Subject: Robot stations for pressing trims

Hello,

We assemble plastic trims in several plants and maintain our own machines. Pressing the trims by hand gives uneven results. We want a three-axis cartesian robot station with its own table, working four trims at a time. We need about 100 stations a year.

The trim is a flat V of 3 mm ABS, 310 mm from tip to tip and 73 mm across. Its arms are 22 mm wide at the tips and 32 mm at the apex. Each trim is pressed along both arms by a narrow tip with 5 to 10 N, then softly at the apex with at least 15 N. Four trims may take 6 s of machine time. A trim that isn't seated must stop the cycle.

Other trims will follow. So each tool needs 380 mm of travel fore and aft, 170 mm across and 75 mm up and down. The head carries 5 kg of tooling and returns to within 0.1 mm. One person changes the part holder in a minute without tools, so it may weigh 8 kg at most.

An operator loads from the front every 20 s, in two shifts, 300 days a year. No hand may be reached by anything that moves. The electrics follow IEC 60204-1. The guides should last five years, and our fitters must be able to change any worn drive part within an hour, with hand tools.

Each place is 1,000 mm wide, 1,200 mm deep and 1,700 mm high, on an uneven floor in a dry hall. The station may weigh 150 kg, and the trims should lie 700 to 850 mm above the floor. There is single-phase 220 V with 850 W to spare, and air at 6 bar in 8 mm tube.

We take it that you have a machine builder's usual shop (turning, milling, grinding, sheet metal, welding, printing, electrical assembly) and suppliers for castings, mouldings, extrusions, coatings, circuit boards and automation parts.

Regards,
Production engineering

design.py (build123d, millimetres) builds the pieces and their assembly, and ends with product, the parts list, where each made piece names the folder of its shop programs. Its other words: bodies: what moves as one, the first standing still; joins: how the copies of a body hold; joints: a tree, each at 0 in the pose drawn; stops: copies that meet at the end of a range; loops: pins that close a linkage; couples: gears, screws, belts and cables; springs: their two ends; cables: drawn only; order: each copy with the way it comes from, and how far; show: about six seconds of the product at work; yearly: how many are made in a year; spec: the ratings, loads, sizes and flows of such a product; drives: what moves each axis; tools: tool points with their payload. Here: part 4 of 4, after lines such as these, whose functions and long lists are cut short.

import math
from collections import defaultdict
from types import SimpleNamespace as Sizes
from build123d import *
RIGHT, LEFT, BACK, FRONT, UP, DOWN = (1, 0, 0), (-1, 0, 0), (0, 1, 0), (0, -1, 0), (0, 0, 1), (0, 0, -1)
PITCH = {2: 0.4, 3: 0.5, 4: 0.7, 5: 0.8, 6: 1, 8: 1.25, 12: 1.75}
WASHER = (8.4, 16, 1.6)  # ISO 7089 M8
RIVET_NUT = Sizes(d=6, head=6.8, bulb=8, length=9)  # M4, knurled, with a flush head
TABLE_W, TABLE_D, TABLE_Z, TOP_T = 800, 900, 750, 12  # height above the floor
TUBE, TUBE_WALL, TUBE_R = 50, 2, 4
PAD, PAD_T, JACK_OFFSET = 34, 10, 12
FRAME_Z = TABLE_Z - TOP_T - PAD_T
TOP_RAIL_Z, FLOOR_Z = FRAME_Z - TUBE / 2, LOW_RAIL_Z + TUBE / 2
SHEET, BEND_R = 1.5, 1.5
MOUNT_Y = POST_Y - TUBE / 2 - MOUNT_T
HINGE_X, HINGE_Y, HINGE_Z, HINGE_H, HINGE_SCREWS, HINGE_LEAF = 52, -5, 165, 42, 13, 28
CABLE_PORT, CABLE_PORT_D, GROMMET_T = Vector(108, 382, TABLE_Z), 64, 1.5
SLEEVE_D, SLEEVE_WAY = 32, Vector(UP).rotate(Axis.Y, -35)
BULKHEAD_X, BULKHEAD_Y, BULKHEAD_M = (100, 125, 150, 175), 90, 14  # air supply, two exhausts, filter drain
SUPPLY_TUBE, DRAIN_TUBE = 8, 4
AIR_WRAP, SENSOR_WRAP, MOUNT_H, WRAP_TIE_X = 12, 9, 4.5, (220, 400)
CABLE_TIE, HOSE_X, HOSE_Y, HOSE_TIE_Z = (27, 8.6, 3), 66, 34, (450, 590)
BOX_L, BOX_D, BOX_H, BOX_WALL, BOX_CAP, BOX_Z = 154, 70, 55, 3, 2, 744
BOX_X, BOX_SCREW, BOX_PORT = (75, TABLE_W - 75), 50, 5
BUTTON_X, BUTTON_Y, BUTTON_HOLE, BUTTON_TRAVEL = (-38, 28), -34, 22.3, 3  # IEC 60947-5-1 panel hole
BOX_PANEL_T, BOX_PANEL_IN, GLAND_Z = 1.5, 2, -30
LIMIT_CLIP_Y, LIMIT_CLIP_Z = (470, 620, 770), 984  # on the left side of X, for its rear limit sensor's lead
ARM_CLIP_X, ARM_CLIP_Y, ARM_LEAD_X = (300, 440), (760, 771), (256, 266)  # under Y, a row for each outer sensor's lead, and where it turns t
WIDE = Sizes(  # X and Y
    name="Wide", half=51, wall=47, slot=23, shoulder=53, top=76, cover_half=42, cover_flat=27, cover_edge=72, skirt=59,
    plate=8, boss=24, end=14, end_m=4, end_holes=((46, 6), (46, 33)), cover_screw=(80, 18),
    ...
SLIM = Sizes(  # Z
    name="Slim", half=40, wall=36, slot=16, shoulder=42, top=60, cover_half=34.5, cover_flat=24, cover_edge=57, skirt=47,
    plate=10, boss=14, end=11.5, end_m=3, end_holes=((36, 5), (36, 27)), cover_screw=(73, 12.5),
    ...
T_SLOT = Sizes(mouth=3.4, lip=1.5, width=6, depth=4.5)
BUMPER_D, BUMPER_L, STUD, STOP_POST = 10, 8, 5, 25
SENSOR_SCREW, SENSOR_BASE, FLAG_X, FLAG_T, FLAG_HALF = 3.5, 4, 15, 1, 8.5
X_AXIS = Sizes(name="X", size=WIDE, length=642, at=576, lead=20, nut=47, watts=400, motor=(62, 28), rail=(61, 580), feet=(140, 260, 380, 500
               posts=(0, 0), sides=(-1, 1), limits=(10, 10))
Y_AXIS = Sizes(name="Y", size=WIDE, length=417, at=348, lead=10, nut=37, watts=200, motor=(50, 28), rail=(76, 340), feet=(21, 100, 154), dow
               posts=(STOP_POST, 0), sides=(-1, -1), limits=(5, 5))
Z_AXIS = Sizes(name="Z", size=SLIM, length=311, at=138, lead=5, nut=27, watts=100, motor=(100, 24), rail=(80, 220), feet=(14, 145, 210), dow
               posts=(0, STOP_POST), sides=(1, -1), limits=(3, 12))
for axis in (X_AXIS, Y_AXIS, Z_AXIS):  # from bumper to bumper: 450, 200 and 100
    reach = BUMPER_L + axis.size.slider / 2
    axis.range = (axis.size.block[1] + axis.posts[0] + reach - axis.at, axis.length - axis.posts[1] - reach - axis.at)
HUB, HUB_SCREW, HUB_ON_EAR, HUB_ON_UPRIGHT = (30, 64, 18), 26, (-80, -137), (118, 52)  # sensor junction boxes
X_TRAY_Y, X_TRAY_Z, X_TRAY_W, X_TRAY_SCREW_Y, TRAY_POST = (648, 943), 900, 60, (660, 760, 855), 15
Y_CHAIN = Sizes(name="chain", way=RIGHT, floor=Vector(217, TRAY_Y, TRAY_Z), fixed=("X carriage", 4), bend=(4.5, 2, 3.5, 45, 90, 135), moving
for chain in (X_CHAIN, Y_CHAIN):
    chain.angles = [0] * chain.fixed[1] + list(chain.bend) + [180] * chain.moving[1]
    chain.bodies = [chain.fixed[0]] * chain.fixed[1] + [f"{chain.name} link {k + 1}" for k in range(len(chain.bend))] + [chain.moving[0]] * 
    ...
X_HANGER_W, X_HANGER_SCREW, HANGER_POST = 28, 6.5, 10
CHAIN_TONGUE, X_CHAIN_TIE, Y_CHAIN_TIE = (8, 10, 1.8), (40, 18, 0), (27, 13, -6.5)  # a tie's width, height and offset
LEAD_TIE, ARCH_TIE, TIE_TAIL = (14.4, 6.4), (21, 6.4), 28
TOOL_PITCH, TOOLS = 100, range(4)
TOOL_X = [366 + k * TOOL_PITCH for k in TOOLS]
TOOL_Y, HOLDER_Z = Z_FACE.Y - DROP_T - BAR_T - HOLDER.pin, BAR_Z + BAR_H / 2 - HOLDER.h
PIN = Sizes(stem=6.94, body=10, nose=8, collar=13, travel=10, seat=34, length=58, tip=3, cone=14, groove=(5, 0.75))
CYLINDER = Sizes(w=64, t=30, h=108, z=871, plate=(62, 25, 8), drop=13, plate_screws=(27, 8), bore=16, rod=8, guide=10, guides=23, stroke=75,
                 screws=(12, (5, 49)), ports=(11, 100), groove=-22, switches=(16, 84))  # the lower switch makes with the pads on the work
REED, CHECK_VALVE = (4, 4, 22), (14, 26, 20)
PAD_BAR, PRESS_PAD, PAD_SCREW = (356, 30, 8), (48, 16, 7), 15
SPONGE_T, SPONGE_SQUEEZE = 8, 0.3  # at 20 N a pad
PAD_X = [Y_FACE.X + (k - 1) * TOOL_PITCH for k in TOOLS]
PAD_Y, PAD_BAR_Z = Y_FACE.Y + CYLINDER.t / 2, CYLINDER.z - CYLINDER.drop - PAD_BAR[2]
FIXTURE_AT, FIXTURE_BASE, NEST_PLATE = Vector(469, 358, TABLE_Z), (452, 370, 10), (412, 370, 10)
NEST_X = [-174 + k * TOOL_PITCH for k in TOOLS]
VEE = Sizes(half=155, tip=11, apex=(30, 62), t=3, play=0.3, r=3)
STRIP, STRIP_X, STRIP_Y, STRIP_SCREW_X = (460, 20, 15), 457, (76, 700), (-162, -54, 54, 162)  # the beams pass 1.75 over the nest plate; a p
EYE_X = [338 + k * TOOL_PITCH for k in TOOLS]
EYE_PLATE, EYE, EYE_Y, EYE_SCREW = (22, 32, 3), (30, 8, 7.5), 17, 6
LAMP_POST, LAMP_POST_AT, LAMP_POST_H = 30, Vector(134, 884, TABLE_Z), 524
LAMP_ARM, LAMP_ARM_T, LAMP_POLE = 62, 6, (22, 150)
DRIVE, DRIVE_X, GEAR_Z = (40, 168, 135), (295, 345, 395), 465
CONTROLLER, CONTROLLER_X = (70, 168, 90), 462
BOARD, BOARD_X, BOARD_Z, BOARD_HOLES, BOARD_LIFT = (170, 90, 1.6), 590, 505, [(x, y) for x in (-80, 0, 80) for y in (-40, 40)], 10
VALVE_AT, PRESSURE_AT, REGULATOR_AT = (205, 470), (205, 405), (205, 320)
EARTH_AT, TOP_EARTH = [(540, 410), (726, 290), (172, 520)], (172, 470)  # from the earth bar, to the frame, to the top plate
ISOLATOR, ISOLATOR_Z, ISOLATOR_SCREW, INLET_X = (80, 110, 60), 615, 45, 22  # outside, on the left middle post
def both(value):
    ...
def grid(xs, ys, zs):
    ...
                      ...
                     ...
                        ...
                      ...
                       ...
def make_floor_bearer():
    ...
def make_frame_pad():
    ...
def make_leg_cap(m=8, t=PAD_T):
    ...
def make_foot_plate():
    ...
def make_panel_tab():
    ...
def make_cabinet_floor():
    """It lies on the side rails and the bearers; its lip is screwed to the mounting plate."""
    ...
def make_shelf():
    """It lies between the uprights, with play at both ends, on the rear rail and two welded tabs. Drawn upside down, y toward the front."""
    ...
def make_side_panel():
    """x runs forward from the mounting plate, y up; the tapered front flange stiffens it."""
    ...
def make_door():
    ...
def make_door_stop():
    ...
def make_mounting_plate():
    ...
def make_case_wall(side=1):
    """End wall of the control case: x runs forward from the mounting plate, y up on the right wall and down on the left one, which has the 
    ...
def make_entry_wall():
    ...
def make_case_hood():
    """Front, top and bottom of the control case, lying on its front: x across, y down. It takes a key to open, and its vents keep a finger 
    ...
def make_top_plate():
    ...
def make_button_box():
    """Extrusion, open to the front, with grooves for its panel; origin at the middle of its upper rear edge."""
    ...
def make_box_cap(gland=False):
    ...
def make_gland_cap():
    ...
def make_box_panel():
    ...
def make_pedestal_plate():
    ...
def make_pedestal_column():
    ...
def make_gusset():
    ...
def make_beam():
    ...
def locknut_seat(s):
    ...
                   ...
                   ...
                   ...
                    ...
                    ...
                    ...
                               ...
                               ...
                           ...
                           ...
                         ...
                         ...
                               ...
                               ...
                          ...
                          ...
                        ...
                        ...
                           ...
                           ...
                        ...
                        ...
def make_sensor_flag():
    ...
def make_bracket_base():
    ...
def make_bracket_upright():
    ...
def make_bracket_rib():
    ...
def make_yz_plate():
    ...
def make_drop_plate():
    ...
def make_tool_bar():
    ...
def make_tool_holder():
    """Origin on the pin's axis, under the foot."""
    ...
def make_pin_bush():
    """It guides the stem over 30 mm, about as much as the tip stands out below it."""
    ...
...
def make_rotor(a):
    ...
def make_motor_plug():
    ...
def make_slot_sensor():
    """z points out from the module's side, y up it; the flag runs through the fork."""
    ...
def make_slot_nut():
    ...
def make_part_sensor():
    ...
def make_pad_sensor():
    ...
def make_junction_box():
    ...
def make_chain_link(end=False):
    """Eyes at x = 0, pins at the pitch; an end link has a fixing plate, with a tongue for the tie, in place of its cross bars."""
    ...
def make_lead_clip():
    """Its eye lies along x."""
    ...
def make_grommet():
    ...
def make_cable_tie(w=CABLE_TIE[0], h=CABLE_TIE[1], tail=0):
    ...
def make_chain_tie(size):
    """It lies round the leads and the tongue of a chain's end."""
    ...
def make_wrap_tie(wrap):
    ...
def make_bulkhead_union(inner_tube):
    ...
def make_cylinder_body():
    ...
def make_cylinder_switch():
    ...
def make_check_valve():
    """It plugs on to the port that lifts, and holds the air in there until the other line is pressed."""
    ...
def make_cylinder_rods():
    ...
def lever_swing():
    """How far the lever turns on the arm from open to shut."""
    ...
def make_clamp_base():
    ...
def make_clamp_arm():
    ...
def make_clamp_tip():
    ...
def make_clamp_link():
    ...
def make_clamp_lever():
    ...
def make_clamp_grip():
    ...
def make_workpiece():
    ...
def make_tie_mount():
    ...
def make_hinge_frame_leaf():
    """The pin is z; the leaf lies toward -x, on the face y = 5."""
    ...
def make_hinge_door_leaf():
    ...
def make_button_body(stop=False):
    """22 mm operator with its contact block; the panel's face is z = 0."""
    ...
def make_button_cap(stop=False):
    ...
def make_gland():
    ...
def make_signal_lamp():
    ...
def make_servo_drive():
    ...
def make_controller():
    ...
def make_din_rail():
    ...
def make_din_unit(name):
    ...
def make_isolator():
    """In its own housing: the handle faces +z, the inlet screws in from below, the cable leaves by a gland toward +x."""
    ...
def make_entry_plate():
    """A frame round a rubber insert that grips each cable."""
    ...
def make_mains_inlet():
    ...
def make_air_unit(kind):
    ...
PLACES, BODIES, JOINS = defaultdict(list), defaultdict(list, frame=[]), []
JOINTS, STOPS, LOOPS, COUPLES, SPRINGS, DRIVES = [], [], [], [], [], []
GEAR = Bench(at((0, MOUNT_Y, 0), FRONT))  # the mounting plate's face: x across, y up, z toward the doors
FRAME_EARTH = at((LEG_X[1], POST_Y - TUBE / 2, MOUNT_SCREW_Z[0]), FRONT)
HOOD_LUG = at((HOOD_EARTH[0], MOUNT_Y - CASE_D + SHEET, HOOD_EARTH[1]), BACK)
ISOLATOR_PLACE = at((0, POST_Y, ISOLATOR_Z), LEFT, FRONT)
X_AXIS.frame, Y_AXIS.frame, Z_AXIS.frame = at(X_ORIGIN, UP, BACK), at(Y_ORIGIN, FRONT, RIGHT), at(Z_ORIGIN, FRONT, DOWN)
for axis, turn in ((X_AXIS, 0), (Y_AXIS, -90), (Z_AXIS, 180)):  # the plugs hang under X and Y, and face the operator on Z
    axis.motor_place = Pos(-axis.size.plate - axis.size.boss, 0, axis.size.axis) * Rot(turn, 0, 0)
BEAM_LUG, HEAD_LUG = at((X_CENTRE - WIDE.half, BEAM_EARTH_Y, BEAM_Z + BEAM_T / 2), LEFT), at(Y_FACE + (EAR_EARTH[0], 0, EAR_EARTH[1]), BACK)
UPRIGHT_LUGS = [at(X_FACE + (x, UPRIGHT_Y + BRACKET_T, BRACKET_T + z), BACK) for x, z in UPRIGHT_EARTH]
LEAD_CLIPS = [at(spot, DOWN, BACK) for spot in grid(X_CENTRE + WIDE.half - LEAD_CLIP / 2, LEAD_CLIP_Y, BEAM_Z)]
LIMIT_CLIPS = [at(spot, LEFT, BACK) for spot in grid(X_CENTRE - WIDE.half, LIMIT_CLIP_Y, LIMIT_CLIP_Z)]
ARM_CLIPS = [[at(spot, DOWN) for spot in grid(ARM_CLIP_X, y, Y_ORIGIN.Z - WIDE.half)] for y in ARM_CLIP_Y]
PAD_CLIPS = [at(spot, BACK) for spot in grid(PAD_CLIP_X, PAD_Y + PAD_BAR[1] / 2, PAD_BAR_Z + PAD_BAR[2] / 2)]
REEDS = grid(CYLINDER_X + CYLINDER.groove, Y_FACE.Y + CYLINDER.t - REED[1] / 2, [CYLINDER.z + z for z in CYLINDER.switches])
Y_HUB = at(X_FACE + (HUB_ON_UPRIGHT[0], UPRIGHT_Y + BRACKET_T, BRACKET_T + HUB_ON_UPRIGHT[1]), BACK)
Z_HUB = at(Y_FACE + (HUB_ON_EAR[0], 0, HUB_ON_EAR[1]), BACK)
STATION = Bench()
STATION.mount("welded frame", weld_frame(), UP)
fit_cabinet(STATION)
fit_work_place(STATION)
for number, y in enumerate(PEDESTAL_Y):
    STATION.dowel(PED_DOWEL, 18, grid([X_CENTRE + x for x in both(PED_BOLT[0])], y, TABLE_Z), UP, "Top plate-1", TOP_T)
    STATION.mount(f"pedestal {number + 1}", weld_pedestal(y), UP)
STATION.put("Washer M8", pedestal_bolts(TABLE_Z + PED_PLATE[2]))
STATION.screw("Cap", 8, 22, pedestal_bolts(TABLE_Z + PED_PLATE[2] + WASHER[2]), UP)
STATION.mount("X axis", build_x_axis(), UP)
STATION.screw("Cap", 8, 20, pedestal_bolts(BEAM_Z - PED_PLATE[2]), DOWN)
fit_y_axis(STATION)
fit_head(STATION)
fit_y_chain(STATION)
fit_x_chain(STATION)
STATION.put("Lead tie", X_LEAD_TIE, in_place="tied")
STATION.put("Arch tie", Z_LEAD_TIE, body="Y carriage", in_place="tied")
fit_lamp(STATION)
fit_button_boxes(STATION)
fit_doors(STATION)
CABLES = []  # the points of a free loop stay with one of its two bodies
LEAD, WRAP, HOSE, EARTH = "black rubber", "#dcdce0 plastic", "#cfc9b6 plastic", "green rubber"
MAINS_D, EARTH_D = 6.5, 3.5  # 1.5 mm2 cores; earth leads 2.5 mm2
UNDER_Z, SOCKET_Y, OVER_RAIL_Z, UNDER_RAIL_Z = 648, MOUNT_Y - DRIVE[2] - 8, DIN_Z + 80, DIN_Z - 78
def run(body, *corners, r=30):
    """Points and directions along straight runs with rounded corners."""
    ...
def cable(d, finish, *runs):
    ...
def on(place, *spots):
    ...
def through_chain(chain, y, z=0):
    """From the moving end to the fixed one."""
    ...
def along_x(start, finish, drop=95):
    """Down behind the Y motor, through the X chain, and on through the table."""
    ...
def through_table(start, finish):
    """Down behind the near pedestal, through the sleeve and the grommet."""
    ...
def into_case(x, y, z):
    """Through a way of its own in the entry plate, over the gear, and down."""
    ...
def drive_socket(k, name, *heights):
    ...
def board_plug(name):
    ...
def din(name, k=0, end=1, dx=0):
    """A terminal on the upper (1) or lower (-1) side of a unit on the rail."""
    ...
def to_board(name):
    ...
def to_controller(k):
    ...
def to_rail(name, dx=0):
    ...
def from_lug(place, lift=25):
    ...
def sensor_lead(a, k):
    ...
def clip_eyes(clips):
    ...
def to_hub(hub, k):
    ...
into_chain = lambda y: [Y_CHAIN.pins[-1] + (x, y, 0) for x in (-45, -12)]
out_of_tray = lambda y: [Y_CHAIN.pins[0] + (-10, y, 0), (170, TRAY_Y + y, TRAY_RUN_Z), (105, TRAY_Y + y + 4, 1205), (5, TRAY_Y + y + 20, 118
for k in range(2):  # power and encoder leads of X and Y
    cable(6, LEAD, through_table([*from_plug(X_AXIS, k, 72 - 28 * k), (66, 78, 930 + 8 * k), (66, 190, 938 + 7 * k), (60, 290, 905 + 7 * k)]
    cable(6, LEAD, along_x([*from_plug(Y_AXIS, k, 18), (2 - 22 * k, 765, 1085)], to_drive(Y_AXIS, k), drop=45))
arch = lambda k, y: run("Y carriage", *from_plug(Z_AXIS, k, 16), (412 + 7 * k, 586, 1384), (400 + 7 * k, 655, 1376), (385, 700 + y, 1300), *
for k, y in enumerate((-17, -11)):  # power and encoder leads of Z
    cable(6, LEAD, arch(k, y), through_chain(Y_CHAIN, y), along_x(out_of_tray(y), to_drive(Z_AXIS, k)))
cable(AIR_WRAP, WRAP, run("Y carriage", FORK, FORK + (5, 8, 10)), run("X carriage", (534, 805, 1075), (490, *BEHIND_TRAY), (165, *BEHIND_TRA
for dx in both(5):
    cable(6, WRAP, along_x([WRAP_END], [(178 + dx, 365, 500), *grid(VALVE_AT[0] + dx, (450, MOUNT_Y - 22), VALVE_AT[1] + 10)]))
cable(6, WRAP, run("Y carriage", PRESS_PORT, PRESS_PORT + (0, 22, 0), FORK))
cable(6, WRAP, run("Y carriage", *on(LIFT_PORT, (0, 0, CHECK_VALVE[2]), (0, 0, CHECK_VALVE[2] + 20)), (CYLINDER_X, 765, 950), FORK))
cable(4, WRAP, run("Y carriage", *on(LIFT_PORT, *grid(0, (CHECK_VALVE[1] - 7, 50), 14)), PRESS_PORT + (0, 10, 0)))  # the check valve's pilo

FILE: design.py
cable(4, LEAD, arch(2, -6), through_chain(Y_CHAIN, -6), along_x(out_of_tray(-6), to_board("brake")))
cable(5, LEAD, run("Y carriage", *on(Z_HUB, (0, -HUB[1] / 2, 9), (0, -HUB[1] / 2 - 20, 9)), (396, 684, 1062), (396, 684, 1250), *into_chain(-1)), through_chain(Y_CHAIN, -1), along_x(out_of_tray(-1), to_controller(0)))
cable(5, LEAD, along_x([*on(Y_HUB, (10, -24, HUB[2]), (10, -24, HUB[2] + 25)), (190, 826, 1165), (45, 815, 1165)], to_controller(1)))

# The axes are earthed by leads, not through their guides: beam, X carriage, and from there the head.
cable(EARTH_D, EARTH, through_table([*from_lug(BEAM_LUG, 18), (36, 500, 940)], to_rail("Earth bar", -20)))
cable(EARTH_D, EARTH, along_x([*from_lug(UPRIGHT_LUGS[0], 32), (45, 818, 1150)], to_rail("Earth bar", -15)))
cable(EARTH_D, EARTH, run("Y carriage", *from_lug(HEAD_LUG, 14), (402, 708, 1045), (402, 686, 1062), (402, 686, 1250), *into_chain(4), r=14), through_chain(Y_CHAIN, 4),
      run("X carriage", *out_of_tray(4)[:2], (135, 772, 1192), (135, 815, 1185), *from_lug(UPRIGHT_LUGS[1])[::-1], r=14))

under_beam, beside_x, behind_bar = map(clip_eyes, (LEAD_CLIPS, LIMIT_CLIPS, PAD_CLIPS))
cable(2.5, LEAD, through_table([*sensor_lead(X_AXIS, 0), (171, 815, 935), (171, 785, 935), (171, 790, 962), (170, 722, 948), under_beam[-1] + (0, 25, 0), under_beam[0] - (0, 22, 0)], to_controller(2)))
near, far = sensor_lead(X_AXIS, 1), sensor_lead(X_AXIS, 2)[0]
cable(2.5, LEAD, through_table([near[0], near[1] + (0, 0, -12)], to_controller(3)))
cable(2.5, LEAD, through_table([far, (beside_x[-1].X, far.Y, LIMIT_CLIP_Z), beside_x[0] - (0, 40, 0)], to_controller(4)))
under_arm = [sensor_lead(Y_AXIS, k)[:1] for k in range(3)]
for lead, row, x in zip(under_arm[::2], ARM_CLIPS, ARM_LEAD_X):  # the outer sensors' leads keep out of the air loop's way
    eye = clip_eyes(row)[-1]
    lead += [Vector(lead[0].X, eye.Y, lead[0].Z), eye + (15, 0, 0), Vector(x, eye.Y, eye.Z)]
for k, lead in enumerate(under_arm):
    turn, plug = lead[-1], to_hub(Y_HUB, k)
    cable(2.5, LEAD, run("X carriage", *lead, (turn.X, 796, turn.Z), (turn.X, plug[0].Y, plug[0].Z), *plug, r=12))
cable(3, LEAD, run("Y carriage", *sensor_lead(Z_AXIS, 0), (508, 682, 1075), (500, 680, 1110), (500, 680, 1220), (404, 680, 1220), (398, 680, 1050), (385, 735, 1035), *to_hub(Z_HUB, 0), r=12))
for k in (1, 2):
    lead = sensor_lead(Z_AXIS, k)
    cable(2.5, LEAD, run("Y carriage", *lead, (398, 681, 1040), (392, 735, 1036), *to_hub(Z_HUB, k + 2), r=10))

cable(2.5, LEAD, run("pad bar", (PAD_X[3], PAD_Y + 22, 885), (PAD_X[3], 745, 885), behind_bar[-1] + (20, 0, 0), behind_bar[0] - (20, 0, 0), (380, 765, 860), r=10),
      run("Y carriage", (372, 790, 915), (370, 785, 960), *to_hub(Z_HUB, 1), r=15))  # with a bight for the stroke
for spot, k in zip(REEDS, (5, 2)):
    cable(2.5, LEAD, run("Y carriage", *[spot + (0, y, REED[2] - 3) for y in (REED[1] / 2, 14)], (405, 752, 965), *to_hub(Z_HUB, k), r=10))

to_floor = lambda k: grid(BULKHEAD_X[k], BULKHEAD_Y, (260, FLOOR_Z + SHEET))
for k, (x, z) in enumerate((REGULATOR_AT, (VALVE_AT[0] - 5, VALVE_AT[1] - 13), (VALVE_AT[0] + 5, VALVE_AT[1] - 13))):  # supply and two exhausts, tied to the front leg
    cable(SUPPLY_TUBE, HOSE, run("frame", (x, MOUNT_Y - 22, z), (x, 470, z), (x + 20, 300, 640), (130 + 9 * k, 70, 668), *grid(HOSE_X + 8 * k - 7, HOSE_Y, (615, 385)), *to_floor(k), r=45))
cable(6, HOSE, run("frame", *[(VALVE_AT[0] + x, MOUNT_Y - 11, z + 10) for x, z in ((-20, REGULATOR_AT[1]), (-42, REGULATOR_AT[1]), (-42, VALVE_AT[1]), (-20, VALVE_AT[1]))], r=20))
cable(6, HOSE, run("frame", *grid([PRESSURE_AT[0] - x for x in (42, 20)], MOUNT_Y - 11, PRESSURE_AT[1] + 10)))
cable(DRAIN_TUBE, HOSE, run("frame", *grid(REGULATOR_AT[0], MOUNT_Y - 11, (REGULATOR_AT[1] - 70, 215)), (205, 430, 215), (205, 330, 450), (215, 130, 370), (90, 60, 420), *to_floor(3), r=60))  # the filter's drain
cable(SLEEVE_D, "#6f747c plastic", run("frame", CABLE_PORT + SLEEVE_WAY * 95, CABLE_PORT - SLEEVE_WAY * 5))

WRAP_Z = TABLE_Z + MOUNT_H + SENSOR_WRAP / 2
for y, k, path, plug in zip(STRIP_Y, (1, -1), ([(165, 62), (50, 42), (50, 215)], [(170, 711.5), (30, 668), (30, 560)]), ("front sensors", "rear sensors")):
    start = Vector(STRIP_X - STRIP[0] / 2 - 3, y - k * (STRIP[1] / 2 + 1.5), WRAP_Z)
    path += [(x, CABLE_PORT.Y - 22 * k) for x in (26, CABLE_PORT.X + 6)]
    cable(SENSOR_WRAP, "#8d8d92 plastic", run("frame", start, *[(*spot, WRAP_Z) for spot in path], (*path[-1], 700), (165, path[-1][1], UNDER_Z), *to_board(plug), r=28))
    for x in EYE_X:
        eye = Vector(x - EYE[0] / 2, y + k * EYE_Y, TABLE_Z + STRIP[2] + EYE_PLATE[2] + 4)
        cable(2, LEAD if k > 0 else "grey rubber", run("frame", eye, eye + (-7, 0, 0), (eye.X - 7, start.Y - k, eye.Z - 4), (eye.X - 22, start.Y, WRAP_Z), start, r=7))

GAP_Z = FRAME_Z + PAD_T / 2
for x, k, finish in zip(BOX_X, (1, -1), (to_rail("Two-hand relay", 7), [(200, 320, 660), *to_rail("Safety relay", 7)])):
    y, z = BUTTON_Y, BOX_Z + GLAND_Z
    cable(6, LEAD, run("frame", (x + BUTTON_X[k > 0] + k * 10.5, y, z), (x + k * 125, y, z), (x + k * 138, -20, GAP_Z), (x + k * 138, 90, GAP_Z), (x + k * 138, 200, 660), *finish, r=20))
    for dy, colour in zip(both(4), ("red rubber", "blue rubber")):
        cable(2, colour, run("frame", *[(x + BUTTON_X[i], y + dy, z - 1 - drop) for i, drop in ((0, 0), (0, 12), (1, 12), (1, 0))], r=8))
down_the_post = ((0, -LAMP_ARM, 516), (0, -LAMP_ARM, 470), (-30, 0, 470), (-8, 34, 460), (0, 20, 430), (0, 10, 390), (0, 10, 70), (0, 21, 30), (0, 21, UNDER_Z - TABLE_Z))  # in its rear slot
cable(4, WRAP, run("frame", *[LAMP_POST_AT + spot for spot in down_the_post], (175, 500, UNDER_Z), *to_board("lamp"), r=20))
cable(3, LEAD, run("frame", *grid(VALVE_AT[0], MOUNT_Y - 11, [VALVE_AT[1] + z for z in (55, 75)]), *to_board("valve"), r=14))
cable(3, LEAD, run("frame", *grid(PRESSURE_AT[0], (MOUNT_Y - 30, 470), PRESSURE_AT[1]), (165, 470, 500), *to_board("air"), r=14))

# Wiring of the control case
wire = lambda d, finish, start, end: cable(d, finish, run("frame", *start, *end[::-1], r=max(14, 3 * d)))
plate_lug = lambda k: from_lug(GEAR.frame * Pos(*EARTH_AT[k]), 45)
SHEATH_END = Vector(340, 450, OVER_RAIL_Z)  # here the supply cable's earth core leaves for the earth bar
wire(8, "grey rubber", [*on(ISOLATOR_PLACE, *grid((ISOLATOR[0] / 2 + 20, 100), ISOLATOR[1] / 4, ISOLATOR[2] / 2)), (185, 465, UNDER_Z), *into_case(SHEATH_END.X, SOCKET_Y - 18, OVER_RAIL_Z)], [SHEATH_END])
wire(MAINS_D, "grey rubber", [SHEATH_END], din("Circuit breaker"))
wire(EARTH_D, EARTH, [SHEATH_END], din("Earth bar", dx=20))
for dx, end in ((20, din("Mains filter", end=-1, dx=14)), (12, din("Power supply", end=-1)), (4, [*plate_lug(0), (525, 400, 400), (525, 400, UNDER_RAIL_Z)]),
                (-4, [*from_lug(HOOD_LUG), (685, 440, 300), (640, 385, UNDER_RAIL_Z)])):  # the hood's lead is long enough to lay it aside
    wire(EARTH_D, EARTH, din("Earth bar", end=-1, dx=dx), end)
wire(EARTH_D, EARTH, plate_lug(1), from_lug(FRAME_EARTH, 45))
wire(EARTH_D, EARTH, plate_lug(2), grid(TOP_EARTH[0] + 4.5, TOP_EARTH[1], (TABLE_Z - TOP_T - 1.5, UNDER_Z)))
for start, end in ((din("Circuit breaker", end=-1), din("Mains filter", end=-1, dx=-8)), (din("Mains filter", dx=-10), din("Power supply", dx=-12)), (din("Mains filter", dx=10), din("Contactor", dx=-12)),
                   (din("Contactor", 0, -1), din("Contactor", 1, -1))):
    wire(MAINS_D, "grey rubber", start, end)
for k, x in enumerate(DRIVE_X):
    socket = drive_socket(k, "mains", 0, 25)
    wire(MAINS_D, "grey rubber", [*din("Contactor", 1, dx=12 * (k - 1)), *grid(x + 24, socket[1].Y, (OVER_RAIL_Z, socket[1].Z))], socket)
    wire(EARTH_D, EARTH, [*din("Earth bar", dx=6 * (k - 1)), (x, SOCKET_Y - 14, OVER_RAIL_Z)], drive_socket(k, "earth", 0, 14))
    wire(4, LEAD, drive_socket(k, "command", 0, 35 - 6 * k), grid(CONTROLLER_X - 16, (MOUNT_Y - CONTROLLER[2] - 8, SOCKET_Y - 35 + 6 * k), GEAR_Z + 66 - 14 * k))
    wire(3, "blue rubber", [*din("Two-hand relay", dx=-7), (x + 16, SOCKET_Y - 12, OVER_RAIL_Z)], [spot + (dx, 0, -8) for dx, spot in zip((0, 16), drive_socket(k, "command", 0, 12))])  # safe stop
io_socket = lambda z: [(CONTROLLER_X + 18, MOUNT_Y - CONTROLLER[2] - y, GEAR_Z + z) for y in (8, 30)]
for start, end in ((din("Power supply", dx=12), din("Terminal block", dx=-8)), (din("Terminal block", end=-1), din("Safety relay", end=-1, dx=-5)), (din("Safety relay", end=-1, dx=5), din("Two-hand relay", end=-1)),
                   (din("Safety relay", dx=-7), din("Contactor", 1, dx=19)), (din("Safety relay", dx=-3), din("Contactor", dx=19)),
                   ([*din("Terminal block"), (CONTROLLER_X + 18, 415, OVER_RAIL_Z)], io_socket(-68)), (io_socket(-40), board_plug("controller")), (din("Terminal block", dx=8), board_plug("supply")),
                   (din("Two-hand relay", dx=-2), board_plug("safety")), (din("Two-hand relay", dx=2), board_plug("buttons")),
                   ([*[spot + (0, 0, 8) for spot in drive_socket(2, "command", 0, 20)], (BOARD_X, SOCKET_Y - 20, BOARD_Z)], board_plug("drive"))):
    wire(3, "blue rubber", start, end)


def copies(name, part):
    return [place * part for place in PLACES[name]]


if __name__ == "__main__":
    assembly = Compound(children=[
        *copies("Front leg", make_front_leg()),  # Front leg
        *copies("Side rail", make_side_rail()),  # Side rail
        *copies("Middle post", make_middle_post()),  # Middle post
        *copies("Rear leg", make_rear_leg()),  # Rear leg
        *copies("Leg cap", make_leg_cap()),  # Leg cap
        *copies("Foot plate", make_foot_plate()),  # Foot plate
        *copies("Frame pad", make_frame_pad()),  # Frame pad
        *copies("Panel tab", make_panel_tab()),  # Panel tab
        *copies("Cross rail", make_cross_rail()),  # Cross rail
        *copies("Floor bearer", make_floor_bearer()),  # Floor bearer
        *copies("Rivet nut", make_rivet_nut()),  # Rivet nut
        *copies("Levelling foot", make_levelling_foot()),  # Levelling foot
        *copies("Foot sole", make_foot_sole()),  # Foot sole
        *copies("Nut M12", make_nut(12)),  # Nut M12
        *copies("Cabinet floor", make_cabinet_floor()),  # Cabinet floor
        *copies("Side panel", make_side_panel()),  # Side panel
        *copies("Nut M4", make_nut(4)),  # Nut M4
        *copies("Earth lug", make_ring(4.3, 10, 1)),  # Earth lug
        *copies("Toothed washer", make_ring(4.3, 8, 0.5)),  # Toothed washer
        *copies("Mounting plate", make_mounting_plate()),  # Mounting plate
        *copies("Entry wall", make_entry_wall()),  # Entry wall
        *copies("Case wall", make_case_wall()),  # Case wall
        *copies("Case hood", make_case_hood()),  # Case hood
        *copies("Clinch nut", make_clinch_nut()),  # Clinch nut
        *copies("Entry plate", make_entry_plate()),  # Entry plate
        *copies("Servo drive", make_servo_drive()),  # Servo drive
        *copies("Motion controller", make_controller()),  # Motion controller
        *copies("Solenoid valve", make_air_unit("valve")),  # Solenoid valve
        *copies("Air regulator", make_air_unit("regulator")),  # Air regulator
        *copies("Pressure switch", make_air_unit("switch")),  # Pressure switch
        *copies("DIN rail", make_din_rail()),  # DIN rail
        *copies("Earth bar", make_din_unit("Earth bar")),  # Earth bar
        *copies("Terminal block", make_din_unit("Terminal block")),  # Terminal block
        *copies("Contactor", make_din_unit("Contactor")),  # Contactor
        *copies("Safety relay", make_din_unit("Safety relay")),  # Safety relay
        *copies("Two-hand relay", make_din_unit("Two-hand relay")),  # Two-hand relay
        *copies("Power supply", make_din_unit("Power supply")),  # Power supply
        *copies("Mains filter", make_din_unit("Mains filter")),  # Mains filter
        *copies("Circuit breaker", make_din_unit("Circuit breaker")),  # Circuit breaker
        *copies("Isolator", make_isolator()),  # Isolator
        *copies("Mains inlet", make_mains_inlet()),  # Mains inlet
        *copies("Board standoff", make_standoff(3, 5.5, BOARD_LIFT)),  # Board standoff
        *copies("IO board", make_io_board()),  # IO board
        *copies("Bulkhead union", make_bulkhead_union(SUPPLY_TUBE)),  # Bulkhead union
        *copies("Drain union", make_bulkhead_union(DRAIN_TUBE)),  # Drain union
        *copies("Bulkhead nut", make_nut(BULKHEAD_M, 17, 4)),  # Bulkhead nut
        *copies("Shelf", make_shelf()),  # Shelf
        *copies("Door stop", make_door_stop()),  # Door stop
        *copies("Tie mount", make_tie_mount()),  # Tie mount
        *copies("Cable tie", make_cable_tie()),  # Cable tie
        *copies("Top plate", make_top_plate()),  # Top plate
        *copies("Grommet", make_grommet()),  # Grommet
        *copies("Sensor strip", make_sensor_strip()),  # Sensor strip
        *copies("Sensor plate", make_sensor_plate()),  # Sensor plate
        *copies("Part sensor", make_part_sensor()),  # Part sensor
        *copies("Cable tie 9", make_wrap_tie(SENSOR_WRAP)),  # Cable tie 9
        *copies("Clamp riser", make_clamp_riser()),  # Clamp riser
        *copies("Clamp base", make_clamp_base()),  # Clamp base
        *copies("Clamp link", make_clamp_link()),  # Clamp link
        *copies("Clamp arm", make_clamp_arm()),  # Clamp arm
        *copies("Clamp tip", make_clamp_tip()),  # Clamp tip
        *copies("Clamp lever", make_clamp_lever()),  # Clamp lever
        *copies("Clamp grip", make_clamp_grip()),  # Clamp grip
        *copies("Locating pin", make_locating_pin()),  # Locating pin
        *copies("Fixture base", make_fixture_base()),  # Fixture base
        *copies("Locating bush", make_locating_bush()),  # Locating bush
        *copies("Nest plate", make_nest_plate()),  # Nest plate
        *copies("Handle", make_handle()),  # Handle
        *copies("Workpiece", make_workpiece()),  # Workpiece
        *copies("Pedestal plate", make_pedestal_plate()),  # Pedestal plate
        *copies("Pedestal column", make_pedestal_column()),  # Pedestal column
        *copies("Gusset", make_gusset()),  # Gusset
        *copies("Washer M8", make_ring(*WASHER)),  # Washer M8
        *copies("X body", make_x_body()),  # X body
        *copies("X rail", make_rail(X_AXIS)),  # X rail
        *copies("Long guide block", make_guide_block(WIDE)),  # Long guide block
        *copies("Wide slider", make_wide_slider()),  # Wide slider
        *copies("X ball screw", make_ball_screw(X_AXIS)),  # X ball screw
        *copies("X ball nut", make_ball_nut(X_AXIS)),  # X ball nut
        *copies("Wide nut block", make_wide_nut_block()),  # Wide nut block
        *copies("Wide bearing block", make_wide_bearing_block()),  # Wide bearing block
        *copies("Wide fixed bearing inner", make_bearing_ring(WIDE.fixed, outer=False)),  # Wide fixed bearing inner
        *copies("Wide fixed bearing outer", make_bearing_ring(WIDE.fixed, outer=True)),  # Wide fixed bearing outer
        *copies("Wide retainer", make_wide_retainer()),  # Wide retainer
        *copies("Wide spacer", make_wide_spacer()),  # Wide spacer
        *copies("Wide locknut", make_nut(WIDE.fixed[0], *WIDE.locknut)),  # Wide locknut
        *copies("Wide floating bearing inner", make_bearing_ring(WIDE.floating, outer=False)),  # Wide floating bearing inner
        *copies("Wide floating bearing outer", make_bearing_ring(WIDE.floating, outer=True)),  # Wide floating bearing outer
        *copies("Wide circlip", make_clip(*WIDE.circlip)),  # Wide circlip
        *copies("Slot nut", make_slot_nut()),  # Slot nut
        *copies("Wide end block", make_wide_end_block()),  # Wide end block
        *copies("Bumper", make_bumper()),  # Bumper
        *copies("Wide end cap", make_wide_end_cap()),  # Wide end cap
        *copies("Wide motor housing", make_wide_motor_housing()),  # Wide motor housing
        *copies("X motor", make_motor(X_AXIS)),  # X motor
        *copies("X rotor", make_rotor(X_AXIS)),  # X rotor
        *copies("Wide coupling", make_coupling(WIDE)),  # Wide coupling
        *copies("Motor plug", make_motor_plug()),  # Motor plug
        *copies("Slot sensor", make_slot_sensor()),  # Slot sensor
        *copies("Sensor flag", make_sensor_flag()),  # Sensor flag
        *copies("X cover", make_x_cover()),  # X cover
        *copies("Beam", make_beam()),  # Beam
        *copies("Lead clip", make_lead_clip()),  # Lead clip
        *copies("Bracket base", make_bracket_base()),  # Bracket base
        *copies("Bracket upright", make_bracket_upright()),  # Bracket upright
        *copies("Bracket rib", make_bracket_rib()),  # Bracket rib
        *copies("Y body", make_y_body()),  # Y body
        *copies("Y rail", make_rail(Y_AXIS)),  # Y rail
        *copies("Y ball screw", make_ball_screw(Y_AXIS)),  # Y ball screw
        *copies("Y ball nut", make_ball_nut(Y_AXIS)),  # Y ball nut
        *copies("Stop post", make_standoff(4, 8, STOP_POST)),  # Stop post
        *copies("Y motor", make_motor(Y_AXIS)),  # Y motor
        *copies("Y rotor", make_rotor(Y_AXIS)),  # Y rotor
        *copies("Y cover", make_y_cover()),  # Y cover
        *copies("Junction box", make_junction_box()),  # Junction box
        *copies("YZ plate", make_yz_plate()),  # YZ plate
        *copies("Z body", make_z_body()),  # Z body
        *copies("Z rail", make_rail(Z_AXIS)),  # Z rail
        *copies("Guide block", make_guide_block(SLIM)),  # Guide block
        *copies("Slim slider", make_slim_slider()),  # Slim slider
        *copies("Z ball screw", make_ball_screw(Z_AXIS)),  # Z ball screw
        *copies("Z ball nut", make_ball_nut(Z_AXIS)),  # Z ball nut
        *copies("Slim nut block", make_slim_nut_block()),  # Slim nut block
        *copies("Slim bearing block", make_slim_bearing_block()),  # Slim bearing block
        *copies("Slim fixed bearing inner", make_bearing_ring(SLIM.fixed, outer=False)),  # Slim fixed bearing inner
        *copies("Slim fixed bearing outer", make_bearing_ring(SLIM.fixed, outer=True)),  # Slim fixed bearing outer
        *copies("Slim retainer", make_slim_retainer()),  # Slim retainer
        *copies("Slim spacer", make_slim_spacer()),  # Slim spacer
        *copies("Slim locknut", make_nut(SLIM.fixed[0], *SLIM.locknut)),  # Slim locknut
        *copies("Slim floating bearing inner", make_bearing_ring(SLIM.floating, outer=False)),  # Slim floating bearing inner
        *copies("Slim floating bearing outer", make_bearing_ring(SLIM.floating, outer=True)),  # Slim floating bearing outer
        *copies("Slim circlip", make_clip(*SLIM.circlip)),  # Slim circlip
        *copies("Slim end block", make_slim_end_block()),  # Slim end block
        *copies("Slim end cap", make_slim_end_cap()),  # Slim end cap
        *copies("Slim motor housing", make_slim_motor_housing()),  # Slim motor housing
        *copies("Z motor", make_motor(Z_AXIS)),  # Z motor
        *copies("Z rotor", make_rotor(Z_AXIS)),  # Z rotor
        *copies("Slim coupling", make_coupling(SLIM)),  # Slim coupling
        *copies("Z cover", make_z_cover()),  # Z cover
        *copies("Cylinder body", make_cylinder_body()),  # Cylinder body
        *copies("Cylinder rods", make_cylinder_rods()),  # Cylinder rods
        *copies("Cylinder switch", make_cylinder_switch()),  # Cylinder switch
        *copies("Check valve", make_check_valve()),  # Check valve
        *copies("Pad bar", make_pad_bar()),  # Pad bar
        *copies("Press pad", make_press_pad()),  # Press pad
        *copies("Pad sponge", make_pad_sponge()),  # Pad sponge
        *copies("Pad sensor", make_pad_sensor()),  # Pad sensor
        *copies("Drop plate", make_drop_plate()),  # Drop plate
        *copies("Tool bar", make_tool_bar()),  # Tool bar
        *copies("Tool holder", make_tool_holder()),  # Tool holder
        *copies("Pin bush", make_pin_bush()),  # Pin bush
        *copies("Pin spring", make_pin_spring()),  # Pin spring
        *copies("Press pin", make_press_pin()),  # Press pin
        *copies("E-clip", make_clip(PIN.groove[0], 11, 0.7)),  # E-clip
        *copies("Chain tray", make_chain_tray()),  # Chain tray
        *copies("Cable tie 12", make_wrap_tie(AIR_WRAP)),  # Cable tie 12
        *copies("Chain end", make_chain_link(end=True)),  # Chain end
        *copies("Chain link", make_chain_link()),  # Chain link
        *copies("Chain bracket", make_chain_bracket()),  # Chain bracket
        *copies("Tray post", make_standoff(4, 8, TRAY_POST)),  # Tray post
        *copies("X chain tray", make_x_chain_tray()),  # X chain tray
        *copies("Cable tie 27", make_chain_tie(Y_CHAIN_TIE)),  # Cable tie 27
        *copies("Cable tie 40", make_chain_tie(X_CHAIN_TIE)),  # Cable tie 40
        *copies("Bracket post", make_standoff(4, 8, HANGER_POST)),  # Bracket post
        *copies("X chain bracket", make_x_chain_bracket()),  # X chain bracket
        *copies("Lead tie", make_cable_tie(*LEAD_TIE)),  # Lead tie
        *copies("Arch tie", make_cable_tie(*ARCH_TIE, TIE_TAIL)),  # Arch tie
        *copies("Lamp post", make_lamp_post()),  # Lamp post
        *copies("Lamp foot", make_lamp_foot()),  # Lamp foot
        *copies("Lamp arm", make_lamp_arm()),  # Lamp arm
        *copies("Signal lamp", make_signal_lamp()),  # Signal lamp
        *copies("Pole nut", make_nut(LAMP_POLE[0], 30, 10)),  # Pole nut
        *copies("Button box", make_button_box()),  # Button box
        *copies("Button body", make_button_body()),  # Button body
        *copies("Red cap", make_button_cap()),  # Red cap
        *copies("Button nut", make_nut(22, 27, 5)),  # Button nut
        *copies("Green cap", make_button_cap()),  # Green cap
        *copies("Box panel", make_box_panel()),  # Box panel
        *copies("Box cap", make_box_cap()),  # Box cap
        *copies("Gland cap", make_gland_cap()),  # Gland cap
        *copies("Cable gland", make_gland()),  # Cable gland
        *copies("Gland nut", make_nut(16, 20, 5)),  # Gland nut
        *copies("Emergency stop body", make_button_body(stop=True)),  # Emergency stop body
        *copies("Mushroom head", make_button_cap(stop=True)),  # Mushroom head
        *copies("Door", make_door()),  # Door
        *copies("Hinge frame leaf", make_hinge_frame_leaf()),  # Hinge frame leaf
        *copies("Hinge door leaf", make_hinge_door_leaf()),  # Hinge door leaf
        *copies("Button screw M3x6", make_button_screw(3, 6)),  # Button screw M3x6
        *copies("Button screw M3x8", make_button_screw(3, 8)),  # Button screw M3x8
        *copies("Button screw M4x6", make_button_screw(4, 6)),  # Button screw M4x6
        *copies("Button screw M4x8", make_button_screw(4, 8)),  # Button screw M4x8
        *copies("Button screw M4x10", make_button_screw(4, 10)),  # Button screw M4x10
        *copies("Button screw M4x12", make_button_screw(4, 12)),  # Button screw M4x12
        *copies("Button screw M4x16", make_button_screw(4, 16)),  # Button screw M4x16
        *copies("Button screw M5x8", make_button_screw(5, 8)),  # Button screw M5x8
        *copies("Cap screw M2x6", make_cap_screw(2, 6)),  # Cap screw M2x6
        *copies("Cap screw M2x8", make_cap_screw(2, 8)),  # Cap screw M2x8
        *copies("Cap screw M2x10", make_cap_screw(2, 10)),  # Cap screw M2x10
        *copies("Cap screw M2x16", make_cap_screw(2, 16)),  # Cap screw M2x16
        *copies("Cap screw M3x6", make_cap_screw(3, 6)),  # Cap screw M3x6
        *copies("Cap screw M3x8", make_cap_screw(3, 8)),  # Cap screw M3x8
        *copies("Cap screw M3x10", make_cap_screw(3, 10)),  # Cap screw M3x10
        *copies("Cap screw M3x12", make_cap_screw(3, 12)),  # Cap screw M3x12
        *copies("Cap screw M4x10", make_cap_screw(4, 10)),  # Cap screw M4x10
        *copies("Cap screw M4x12", make_cap_screw(4, 12)),  # Cap screw M4x12
        *copies("Cap screw M4x16", make_cap_screw(4, 16)),  # Cap screw M4x16
        *copies("Cap screw M4x20", make_cap_screw(4, 20)),  # Cap screw M4x20
        *copies("Cap screw M4x25", make_cap_screw(4, 25)),  # Cap screw M4x25
        *copies("Cap screw M4x30", make_cap_screw(4, 30)),  # Cap screw M4x30
        *copies("Cap screw M4x35", make_cap_screw(4, 35)),  # Cap screw M4x35
        *copies("Cap screw M5x12", make_cap_screw(5, 12)),  # Cap screw M5x12
        *copies("Cap screw M5x16", make_cap_screw(5, 16)),  # Cap screw M5x16
        *copies("Cap screw M5x20", make_cap_screw(5, 20)),  # Cap screw M5x20
        *copies("Cap screw M6x16", make_cap_screw(6, 16)),  # Cap screw M6x16
        *copies("Cap screw M6x22", make_cap_screw(6, 22)),  # Cap screw M6x22
        *copies("Cap screw M8x16", make_cap_screw(8, 16)),  # Cap screw M8x16
        *copies("Cap screw M8x20", make_cap_screw(8, 20)),  # Cap screw M8x20
        *copies("Cap screw M8x22", make_cap_screw(8, 22)),  # Cap screw M8x22
        *copies("Countersunk screw M3x8", make_countersunk_screw(3, 8)),  # Countersunk screw M3x8
        *copies("Countersunk screw M3x16", make_countersunk_screw(3, 16)),  # Countersunk screw M3x16
        *copies("Countersunk screw M4x12", make_countersunk_screw(4, 12)),  # Countersunk screw M4x12
        *copies("Countersunk screw M4x20", make_countersunk_screw(4, 20)),  # Countersunk screw M4x20
        *copies("Countersunk screw M5x16", make_countersunk_screw(5, 16)),  # Countersunk screw M5x16
        *copies("Countersunk screw M8x25", make_countersunk_screw(8, 25)),  # Countersunk screw M8x25
        *copies("Dowel 4x10", make_dowel(4, 10)),  # Dowel 4x10
        *copies("Dowel 5x10", make_dowel(5, 10)),  # Dowel 5x10
        *copies("Dowel 6x18", make_dowel(6, 18)),  # Dowel 6x18
        *copies("Diamond pin 4x10", make_diamond_pin(4, 10, 6)),  # Diamond pin 4x10
        *copies("Diamond pin 5x10", make_diamond_pin(5, 10, 6)),  # Diamond pin 5x10
        *copies("Diamond pin 6x18", make_diamond_pin(6, 18, TOP_T)),  # Diamond pin 6x18
    ])


# ---- Bill of materials ----
def thread(male, d, start, end, pitch=None):
    return {"male": male, "d": d, "pitch": pitch or PITCH[d], "from": list(start), "to": list(end)}


def axial(male, d, z0, z1, pitch=None):
    return thread(male, d, (0, 0, z0), (0, 0, z1), pitch)


def tapped_holes(d, spots, way, depth):
    return [thread(False, d, spot, spot + Vector(way) * depth) for spot in spots]


def bought(name, finish, material, grams, *threads):
    return {"bought": name, "finish": finish, "material": material, "grams": grams, **({"threads": list(threads)} if threads else {})}


GREEN, SILVER, SATIN, BLACK = "#c3c596 paint", "#d5d6d3 anodised aluminium", "#c4bfb5 anodised aluminium", "black plastic"
SIZED = lambda *names: [f"{s.name} {name}" for s in (WIDE, SLIM) for name in names]
MADE = [
    ("mild steel S235", GREEN, ["Front leg", "Rear leg", "Middle post", "Side rail", "Cross rail", "Floor bearer", "Frame pad", "Leg cap", "Foot plate", "Panel tab", "Pedestal plate", "Pedestal column", "Gusset"]),
    ("aluminium 5052-H32", GREEN, ["Cabinet floor", "Shelf", "Side panel", "Door"]),
    ("aluminium 5052-H32", GREEN, ["Mounting plate"]),
    ("aluminium 5052-H32", "#34372f paint", ["Case wall", "Entry wall", "Case hood"]),
    ("aluminium 6061-T6", SATIN, ["Top plate"]),
    ("aluminium 6063-T6", SILVER, ["X body", "Y body", "Z body", "X cover", "Y cover", "Z cover", "Button box", "Sensor strip", "Lamp post"]),
    ("aluminium 6061-T6", SILVER, ["Beam", "Bracket base", "Bracket upright", "Bracket rib", "YZ plate", "Drop plate", "Tool bar", "Tool holder", "Press pad", "Fixture base", "Clamp riser",
                                   "Door stop", "Lamp foot", *SIZED("motor housing", "end block", "bearing block", "retainer", "slider", "nut block")]),
    ("aluminium 5052-H32", SILVER, ["Box cap", "Gland cap", "Box panel", *SIZED("end cap")]),
    ("free-cutting steel 11SMnPb30", "blackened steel", SIZED("spacer")),
    ("stainless steel 304", "stainless steel", ["Sensor flag", "Chain tray", "Chain bracket", "X chain tray", "X chain bracket", "Sensor plate", "Lamp arm", "Pad bar", "Handle", "Pin spring"]),
    ("stainless steel 420", "stainless steel", ["Press pin", "Locating pin"]),
    ("foam", "white rubber", ["Pad sponge"]),
    ("phosphor bronze", "bronze", ["Pin bush", "Locating bush"]),
    ("acetal (POM)", "white plastic", ["Nest plate"]),
    ("FR4", "green plastic", ["IO board"]),
]
PIECES = {name: {"folder": name.lower().replace(" ", "_"), "material": material, "finish": finish} for material, finish, names in MADE for name in names}
for name in PLACES:
    kind, _, size = name.rpartition(" ")
    standard = {"Cap screw": "ISO4762", "Button screw": "ISO7380", "Countersunk screw": "ISO10642", "Dowel": "ISO2338", "Nut": "ISO4032", "Washer": "ISO7089"}.get(kind)
    if standard:
        PIECES[name] = {"bought": f"{standard} {size}", "finish": "stainless steel"}
    if kind == "Diamond pin":
        PIECES[name] = bought(f"diamond locating pin {size}, hardened and ground, shank m6", "steel", "steel", round(0.0055 * math.prod(map(int, size.split("x"))) * int(size[0]), 1))
LONG_GUIDE, FOOT = "miniature linear guide MLG15 with long blocks, self-lubricating", "levelling foot M12, 60 mm, with bonded rubber sole"  # C 6.6 kN, C0 9.7 kN; 800 N on X's worst block, 8000 km
LINEAR_GUIDE, TOGGLE_CLAMP, DRAG_CHAIN = "miniature linear guide ML15, self-lubricating", "miniature horizontal toggle clamp 270 N, M4 at 15 x 16", "cable drag chain 18 x 42, pitch 40"
GUIDED_CYLINDER, HINGE = "guided air cylinder MGPM16-75 with meter-out throttles and two 24 V position switches", "torque hinge 42 mm, 1.5 N m, with 110 degree stop"
PUSH_BUTTON, MUSHROOM = "push button 22 mm, 1 NO + 1 NC, 24 V 3 A", "emergency stop switch 22 mm, 2 NC, 24 V 3 A"
for a, grams in ((X_AXIS, 1400), (Y_AXIS, 1000), (Z_AXIS, 740)):
    s = a.size
    servo = f"AC servo motor 220 V {a.watts} W, {s.motor} mm frame, 17-bit encoder" + (", 24 V brake" if a is Z_AXIS else "")
    screw = f"ball screw {s.screw} x {a.lead} C7 with flanged nut and grease nipple, ends machined"
    seat = locknut_seat(s)
    PIECES.update({
        f"{a.name} motor": bought(servo, "black paint", "aluminium", round(0.75 * grams), *[hole for spots, way in motor_screws(a) for hole in tapped_holes(2, spots, way, 7)]),
        f"{a.name} rotor": bought(servo, "steel", "steel", round(0.25 * grams)),
        f"{a.name} ball screw": bought(screw, "steel", "steel", round(0.0057 * s.screw ** 2 * a.length), axial(True, s.fixed[0], seat - s.locknut[1] - 2, seat + 2, 1)),
        f"{a.name} ball nut": bought(screw, "steel", "steel", 190 if s is WIDE else 95),
        f"{a.name} rail": bought(LONG_GUIDE if s is WIDE else LINEAR_GUIDE, "steel", "steel", round(1.06 * a.rail[1]))})
for s, fixed, floating, grams in ((WIDE, "7001-2RS", "6000-2RS", 21), (SLIM, "708-2RS", "606-2RS", 9)):
    m, spots = coupling_screws(s)
    for ring, share in (("inner", 1), ("outer", 2)):
        PIECES[f"{s.name} fixed bearing {ring}"] = bought(f"angular contact ball bearing {fixed}, matched back to back with light preload", "steel", "steel", grams * share / 3)
        PIECES[f"{s.name} floating bearing {ring}"] = bought(f"deep groove ball bearing {floating}", "steel", "steel", grams * share / 4.5)
    PIECES.update({
        f"{s.name} coupling": bought(f"clamping double-disc coupling {s.shaft[0]} to {s.stub[0]}", "aluminium", "aluminium", 3 * grams, *tapped_holes(m, [Vector(p.X, -0.5, p.Z) for p in spots], FRONT, 3 * m)),
        f"{s.name} locknut": bought(f"bearing locknut M{s.fixed[0]}x1, self-locking", "blackened steel", "steel", grams / 2, axial(False, s.fixed[0], 0, s.locknut[1], 1)),
        f"{s.name} circlip": {**bought(f"circlip DIN 471 {s.floating[0]}", "blackened steel", "spring steel", 0.34 if s is WIDE else 0.09), "flexible": True}})
PIECES.update({
    "Guide block": bought(LINEAR_GUIDE, "steel", "steel", 63, *tapped_holes(3, guide_block_holes(SLIM), DOWN, 4)),
    "Long guide block": bought(LONG_GUIDE, "steel", "steel", 93, *tapped_holes(3, guide_block_holes(WIDE), DOWN, 4)),
    "Bumper": bought("urethane bumper 10 x 8 with M4 stud", "black rubber", "rubber", 2, axial(True, 4, 0, -STUD)),
    **{name: bought(f"hexagon standoff M4 x {length}", "zinc steel", "steel", 0.4 * length, axial(True, 4, 0, -STUD), axial(False, 4, length, length - 7))
       for name, length in (("Stop post", STOP_POST), ("Tray post", TRAY_POST), ("Bracket post", HANGER_POST))},

    "Board standoff": bought("hexagon standoff M3 x 10", "brass", "brass", 2, axial(True, 3, 0, -STUD), axial(False, 3, BOARD_LIFT, BOARD_LIFT - 7)),
    "Motor plug": bought("keyed servo lead plug", BLACK, "PA6", 8),
    "Slot sensor": bought("slotted photo sensor 24 V", BLACK, "PBT", 5),
    "Slot nut": bought("slot nut 2 x M3", "zinc steel", "steel", 1, *tapped_holes(3, grid(both(SENSOR_SCREW), 0, -T_SLOT.lip), DOWN, 2.5)),
    "Part sensor": bought("miniature through-beam photoelectric sensor 24 V, emitter or receiver", "#e4dcc0 plastic", "PBT", 5),
    "Pad sensor": bought("photoelectric sensor 24 V with foot", BLACK, "PBT", 25),
    "Junction box": bought("sensor junction box, 6 x M8, 24 V", BLACK, "PBT", 45),
    "Chain link": bought(DRAG_CHAIN, BLACK, "PA6", 16),
    "Chain end": bought(DRAG_CHAIN, BLACK, "PA6", 14),
    "Lead clip": bought("self-adhesive clip for a 3 mm lead", BLACK, "PA6", 0.3),
    **{name: bought("nylon cable tie 3 x 100", "white plastic", "PA6", 0.3) for name in ("Lead tie", "Arch tie")},
    **{name: bought("nylon cable tie 3 x 150", BLACK, "PA6", 0.3) for name in PLACES if name.startswith("Cable tie")},
    "Grommet": bought("rubber grommet for a 64 mm hole", "black rubber", "rubber", 7),
    "Tie mount": bought("self-adhesive cable tie mount 20 x 20", "white plastic", "PA6", 1),
    "Cylinder body": bought(GUIDED_CYLINDER, "aluminium", "aluminium", 450),
    "Cylinder rods": bought(GUIDED_CYLINDER, "steel", "steel", 270, *tapped_holes(5, grid(*map(both, CYLINDER.plate_screws), -CYLINDER.drop), UP, CYLINDER.plate[2])),
    "Cylinder switch": bought(GUIDED_CYLINDER, BLACK, "PBT", 0.6),
    "Check valve": bought("plug-in pilot-operated check valve, 6 mm tube", "light grey plastic", "PBT", 25),
    "Pressure switch": bought("air pressure switch 1 to 6 bar, 24 V", "grey plastic", "PBT", 60),
    "Clinch nut": {"bought": "CLINCH M4", "finish": "zinc steel"},
    "Entry plate": bought("split cable entry plate, 24 ways, with strain relief", BLACK, "PA6 V0", 60),
    "Bulkhead union": bought("push-in bulkhead union, 8 mm tube", "nickel", "brass", 22, axial(True, BULKHEAD_M, 0, -24, 1)),
    "Drain union": bought("push-in reducing bulkhead union, 4 to 8 mm tube", "nickel", "brass", 22, axial(True, BULKHEAD_M, 0, -24, 1)),
    "Bulkhead nut": bought("bulkhead nut M14x1", "nickel", "brass", 3, axial(False, BULKHEAD_M, 0, 4, 1)),
    "Rivet nut": {**bought("knurled blind rivet nut M4, flush head", "zinc steel", "steel", 1, axial(False, 4, -TUBE_WALL - 1, -RIVET_NUT.length)), "set": True},
    "E-clip": {"bought": "DIN6799 5", "finish": "stainless steel"},
    **{f"Clamp {part}": bought(TOGGLE_CLAMP, "zinc steel", "steel", grams) for part, grams in (("base", 16), ("arm", 9), ("link", 2), ("lever", 6))},
    "Clamp tip": bought(TOGGLE_CLAMP, "black rubber", "rubber", 0.5),
    "Clamp grip": bought(TOGGLE_CLAMP, "#b8281e plastic", "PVC", 2),
    "Workpiece": {**bought("customer's V-shaped part", "#1c1c20 plastic", "ABS", 26), "prop": True},
    "Levelling foot": bought(FOOT, "zinc steel", "steel", 210, axial(True, 12, 24, 85)),
    "Foot sole": bought(FOOT, "black rubber", "rubber", 10),
    "Hinge frame leaf": bought(HINGE, "dark grey paint", "steel", 35),
    "Hinge door leaf": bought(HINGE, "dark grey paint", "steel", 45, *tapped_holes(4, grid(HINGE_LEAF, -HINGE_Y, both(HINGE_SCREWS)), FRONT, 4.5)),
    "Button body": bought(PUSH_BUTTON, BLACK, "PA6", 30, axial(True, 22, 0, -14, 1)),
    "Red cap": bought(PUSH_BUTTON, "#d8402c plastic", "PC", 3),
    "Green cap": bought(PUSH_BUTTON, "#2f8f46 plastic", "PC", 3),
    "Emergency stop body": bought(MUSHROOM, "#e2c21c plastic", "PA6", 45, axial(True, 22, 0, -14, 1)),
    "Mushroom head": bought(MUSHROOM, "#c23a2a plastic", "PC", 15),
    "Button nut": bought("panel nut M22x1", BLACK, "PA6", 2, axial(False, 22, 0, 5, 1)),
    "Cable gland": {"bought": "GLAND M16", "finish": "#e6e0d6 plastic"},
    "Gland nut": bought("gland locknut M16x1.5", "white plastic", "PA6", 1, axial(False, 16, 0, 5, 1.5)),
    "Signal lamp": bought("LED signal lamp 24 V 2 W on a 22 mm pole", "#dcdcd8 plastic", "PC", 180, axial(True, LAMP_POLE[0], 0, -16, 1.5)),
    "Pole nut": bought("pole nut M22x1.5", "zinc steel", "steel", 28, axial(False, LAMP_POLE[0], 0, 10, 1.5)),
    "Servo drive": bought("AC servo drive 220 V 400 W with dynamic brake, braking resistor, earth terminals, brake output and two safe-stop inputs", "dark grey plastic", "PC-ABS V0", 800),
    "Motion controller": bought("3-axis motion controller 24 V 10 W with Ethernet, RS-232 and USB", "dark grey paint", "steel", 650),
    "DIN rail": bought("DIN rail 35 x 7.5, EN 60715", "zinc steel", "steel", 160),
    "Isolator": bought("enclosed lockable switch disconnector, 2 poles and earth terminal, 230 V 16 A", "light grey plastic", "PC-ABS V0", 300,
                       thread(False, 20, (INLET_X, -ISOLATOR[1] / 2, ISOLATOR[2] / 2), (INLET_X, 20 - ISOLATOR[1] / 2, ISOLATOR[2] / 2), 1.5)),
    "Earth bar": bought("DIN rail earth terminal bar, 12 ways", "green plastic", "brass", 70),
    "Two-hand relay": bought("DIN rail two-hand control relay, ISO 13851 type IIIC, 24 V", "yellow plastic", "PA6 V0", 180),
    "Circuit breaker": bought("DIN rail circuit breaker, 2 poles, 230 V C10", "light grey plastic", "PA6 V0", 220),
    "Mains filter": bought("DIN rail mains filter 230 V 10 A", "zinc steel", "steel", 300),
    "Contactor": bought("DIN rail contactor 230 V 12 A, coil 24 V", "grey plastic", "PA6 V0", 330),
    "Safety relay": bought("DIN rail safety relay, 2 channels, monitored reset, 24 V", "yellow plastic", "PA6 V0", 190),
    "Power supply": bought("DIN rail power supply 220 V to 24 V 120 W", "zinc steel", "aluminium", 600),
    "Terminal block": bought("DIN rail terminal block 24 V, 4 ways", "grey plastic", "PA6 V0", 40),
    "Mains inlet": bought("panel mains inlet M20, 3 poles, 230 V 16 A", BLACK, "PA6 V0", 30, axial(True, 20, 0, 14, 1.5)),
    "Earth lug": bought("earth ring terminal M4", "tin", "copper", 0.5),
    "Toothed washer": bought("toothed lock washer 4.3", "zinc steel", "spring steel", 0.1),
    "Solenoid valve": bought("solenoid valve 5/2 with spring return, 24 V 2 W", "aluminium", "aluminium", 120),
    "Air regulator": bought("air filter regulator G1/8 with shut-off and automatic drain", "grey plastic", "aluminium", 160),
})

# The pins go to the rear tip of each V, trace it to the front tip, and the pads press its apex.
over = lambda x, y: {"X": FIXTURE_AT.Y + y - TOOL_Y, "Y": FIXTURE_AT.X + NEST_X[0] + x - TOOL_X[0]}
WORK_Z, APEX = TABLE_Z + FIXTURE_BASE[2] + NEST_PLATE[2], sum(VEE.apex) / 2
TOUCH = HOLDER_Z - PIN.length - WORK_Z
pins = lambda lift: {"Z": TOUCH + lift, **{f"pin {k + 1}": lift for k in TOOLS}}
SHOW = [(over(2, VEE.half - 6), 0.7), (pins(0), 0.5), (pins(4), 0.15), (over(APEX, 0), 0.9), (over(2, 6 - VEE.half), 0.9), (pins(0), 0.15), ({"Z": 0}, 0.5),
        ({"X": FIXTURE_AT.Y - PAD_Y, "Y": FIXTURE_AT.X + NEST_X[0] + APEX - PAD_X[0]}, 0.4), ({"pad press": PAD_BAR_Z - PRESS_PAD[2] - (1 - SPONGE_SQUEEZE) * SPONGE_T - WORK_Z}, 0.4), ({"pad press": 0}, 0.4),
        ({"X": -150, "Y": -130}, 0.6), ({"X": 0, "Y": 0}, 0.6)]
SHOW.insert(0, ({f"clamp {k + 1}": lever_swing() for k in range(4)}, 0.5))

product = {
    "name": "Cantilever XYZ workstation robot with a four-tool bar",
    "yearly": 100,
    "pieces": PIECES,
    "bodies": dict(BODIES),
    "joins": JOINS,
    "joints": JOINTS,
    "stops": STOPS,
    "loops": LOOPS,
    "couples": COUPLES,
    "springs": SPRINGS,
    "drives": DRIVES,
    "tools": [{"on": "Tool bar-1", "at": [sum(TOOL_X) / len(TOOL_X), TOOL_Y, HOLDER_Z - PIN.length], "payload_kg": 5}],
    # 220 V AC, 10 A: inlet and isolator outside on the left post; in the closed control case breaker, filter, then the 24 V supply and, through two contactors in series, the three servo drives.
    # Earth: the supply cable's earth core goes through the isolator's terminal to the earth bar. From the bar a lead each to filter, supply, the three drives, hood, mounting plate, beam and X carriage;
    #   on from the plate to frame and top plate, and from the X carriage to the head. Each motor's case by the fourth core of its power lead, on its drive's earth terminal. The doors carry nothing electric.
    # 24 V DC, 5 A: supply, terminal block, then controller, I/O board (1.5 A fuse) and the two safety relays.
    # X motor (2.6 A, 8 A peak), Y motor (1.3 A, 4 A), Z motor (0.8 A, 2.5 A): drives 1 to 3, a 4 x 0.75 mm2 power lead and an encoder lead each.
    #   The Y and Z leads run in the X chain; the Z leads go on through the Y chain.
    # Z brake (0.3 A), air valve (0.1 A), signal lamp (0.1 A): the I/O board's three outputs, a 0.5 A fuse and a lead each. Brake and valve are fed through both safety relays, the lamp at all times.
    #   The Z drive commands the brake, so it opens only when the motor holds.
    # Home and limit sensors: the controller's axis inputs; those of X directly, those of Y and Z, with the pad sensor and the two cylinder switches, through two junction boxes with a trunk cable each.
    #   X and Y move only while the upper cylinder switch and the pressure switch are made; without air the check valve keeps the pad bar up.
    # The eight part sensors are four light barriers that skim the nests and see a part that isn't seated: emitters in front, receivers behind, two wrapped bundles to the I/O board.
    # The two start buttons: both contacts of each to the two-hand relay. Letting go of either opens the drives' safe-stop inputs and the supply of brake and valve.
    # Emergency stop: two channels to the safety relay, which drops both contactors and that supply. It closes again only when the stop button is pressed and let go, and a cycle then needs both start buttons anew.
    # A drive that loses its supply or a safe-stop input shorts its motor through its dynamic brake, so X and Y don't coast.
    # The I/O board's eight inputs: four barriers, stop button, pressure switch, and the state of each safety relay.
    #   Its eleven plugs are labelled, and each is keyed to its own socket.
    "cables": CABLES,
    "order": STATION.steps,
    "show": [{"move": move, "seconds": seconds} for move, seconds in SHOW],
    "spec": {"grams": 130000, "volts": 220, "watts": 850},
}
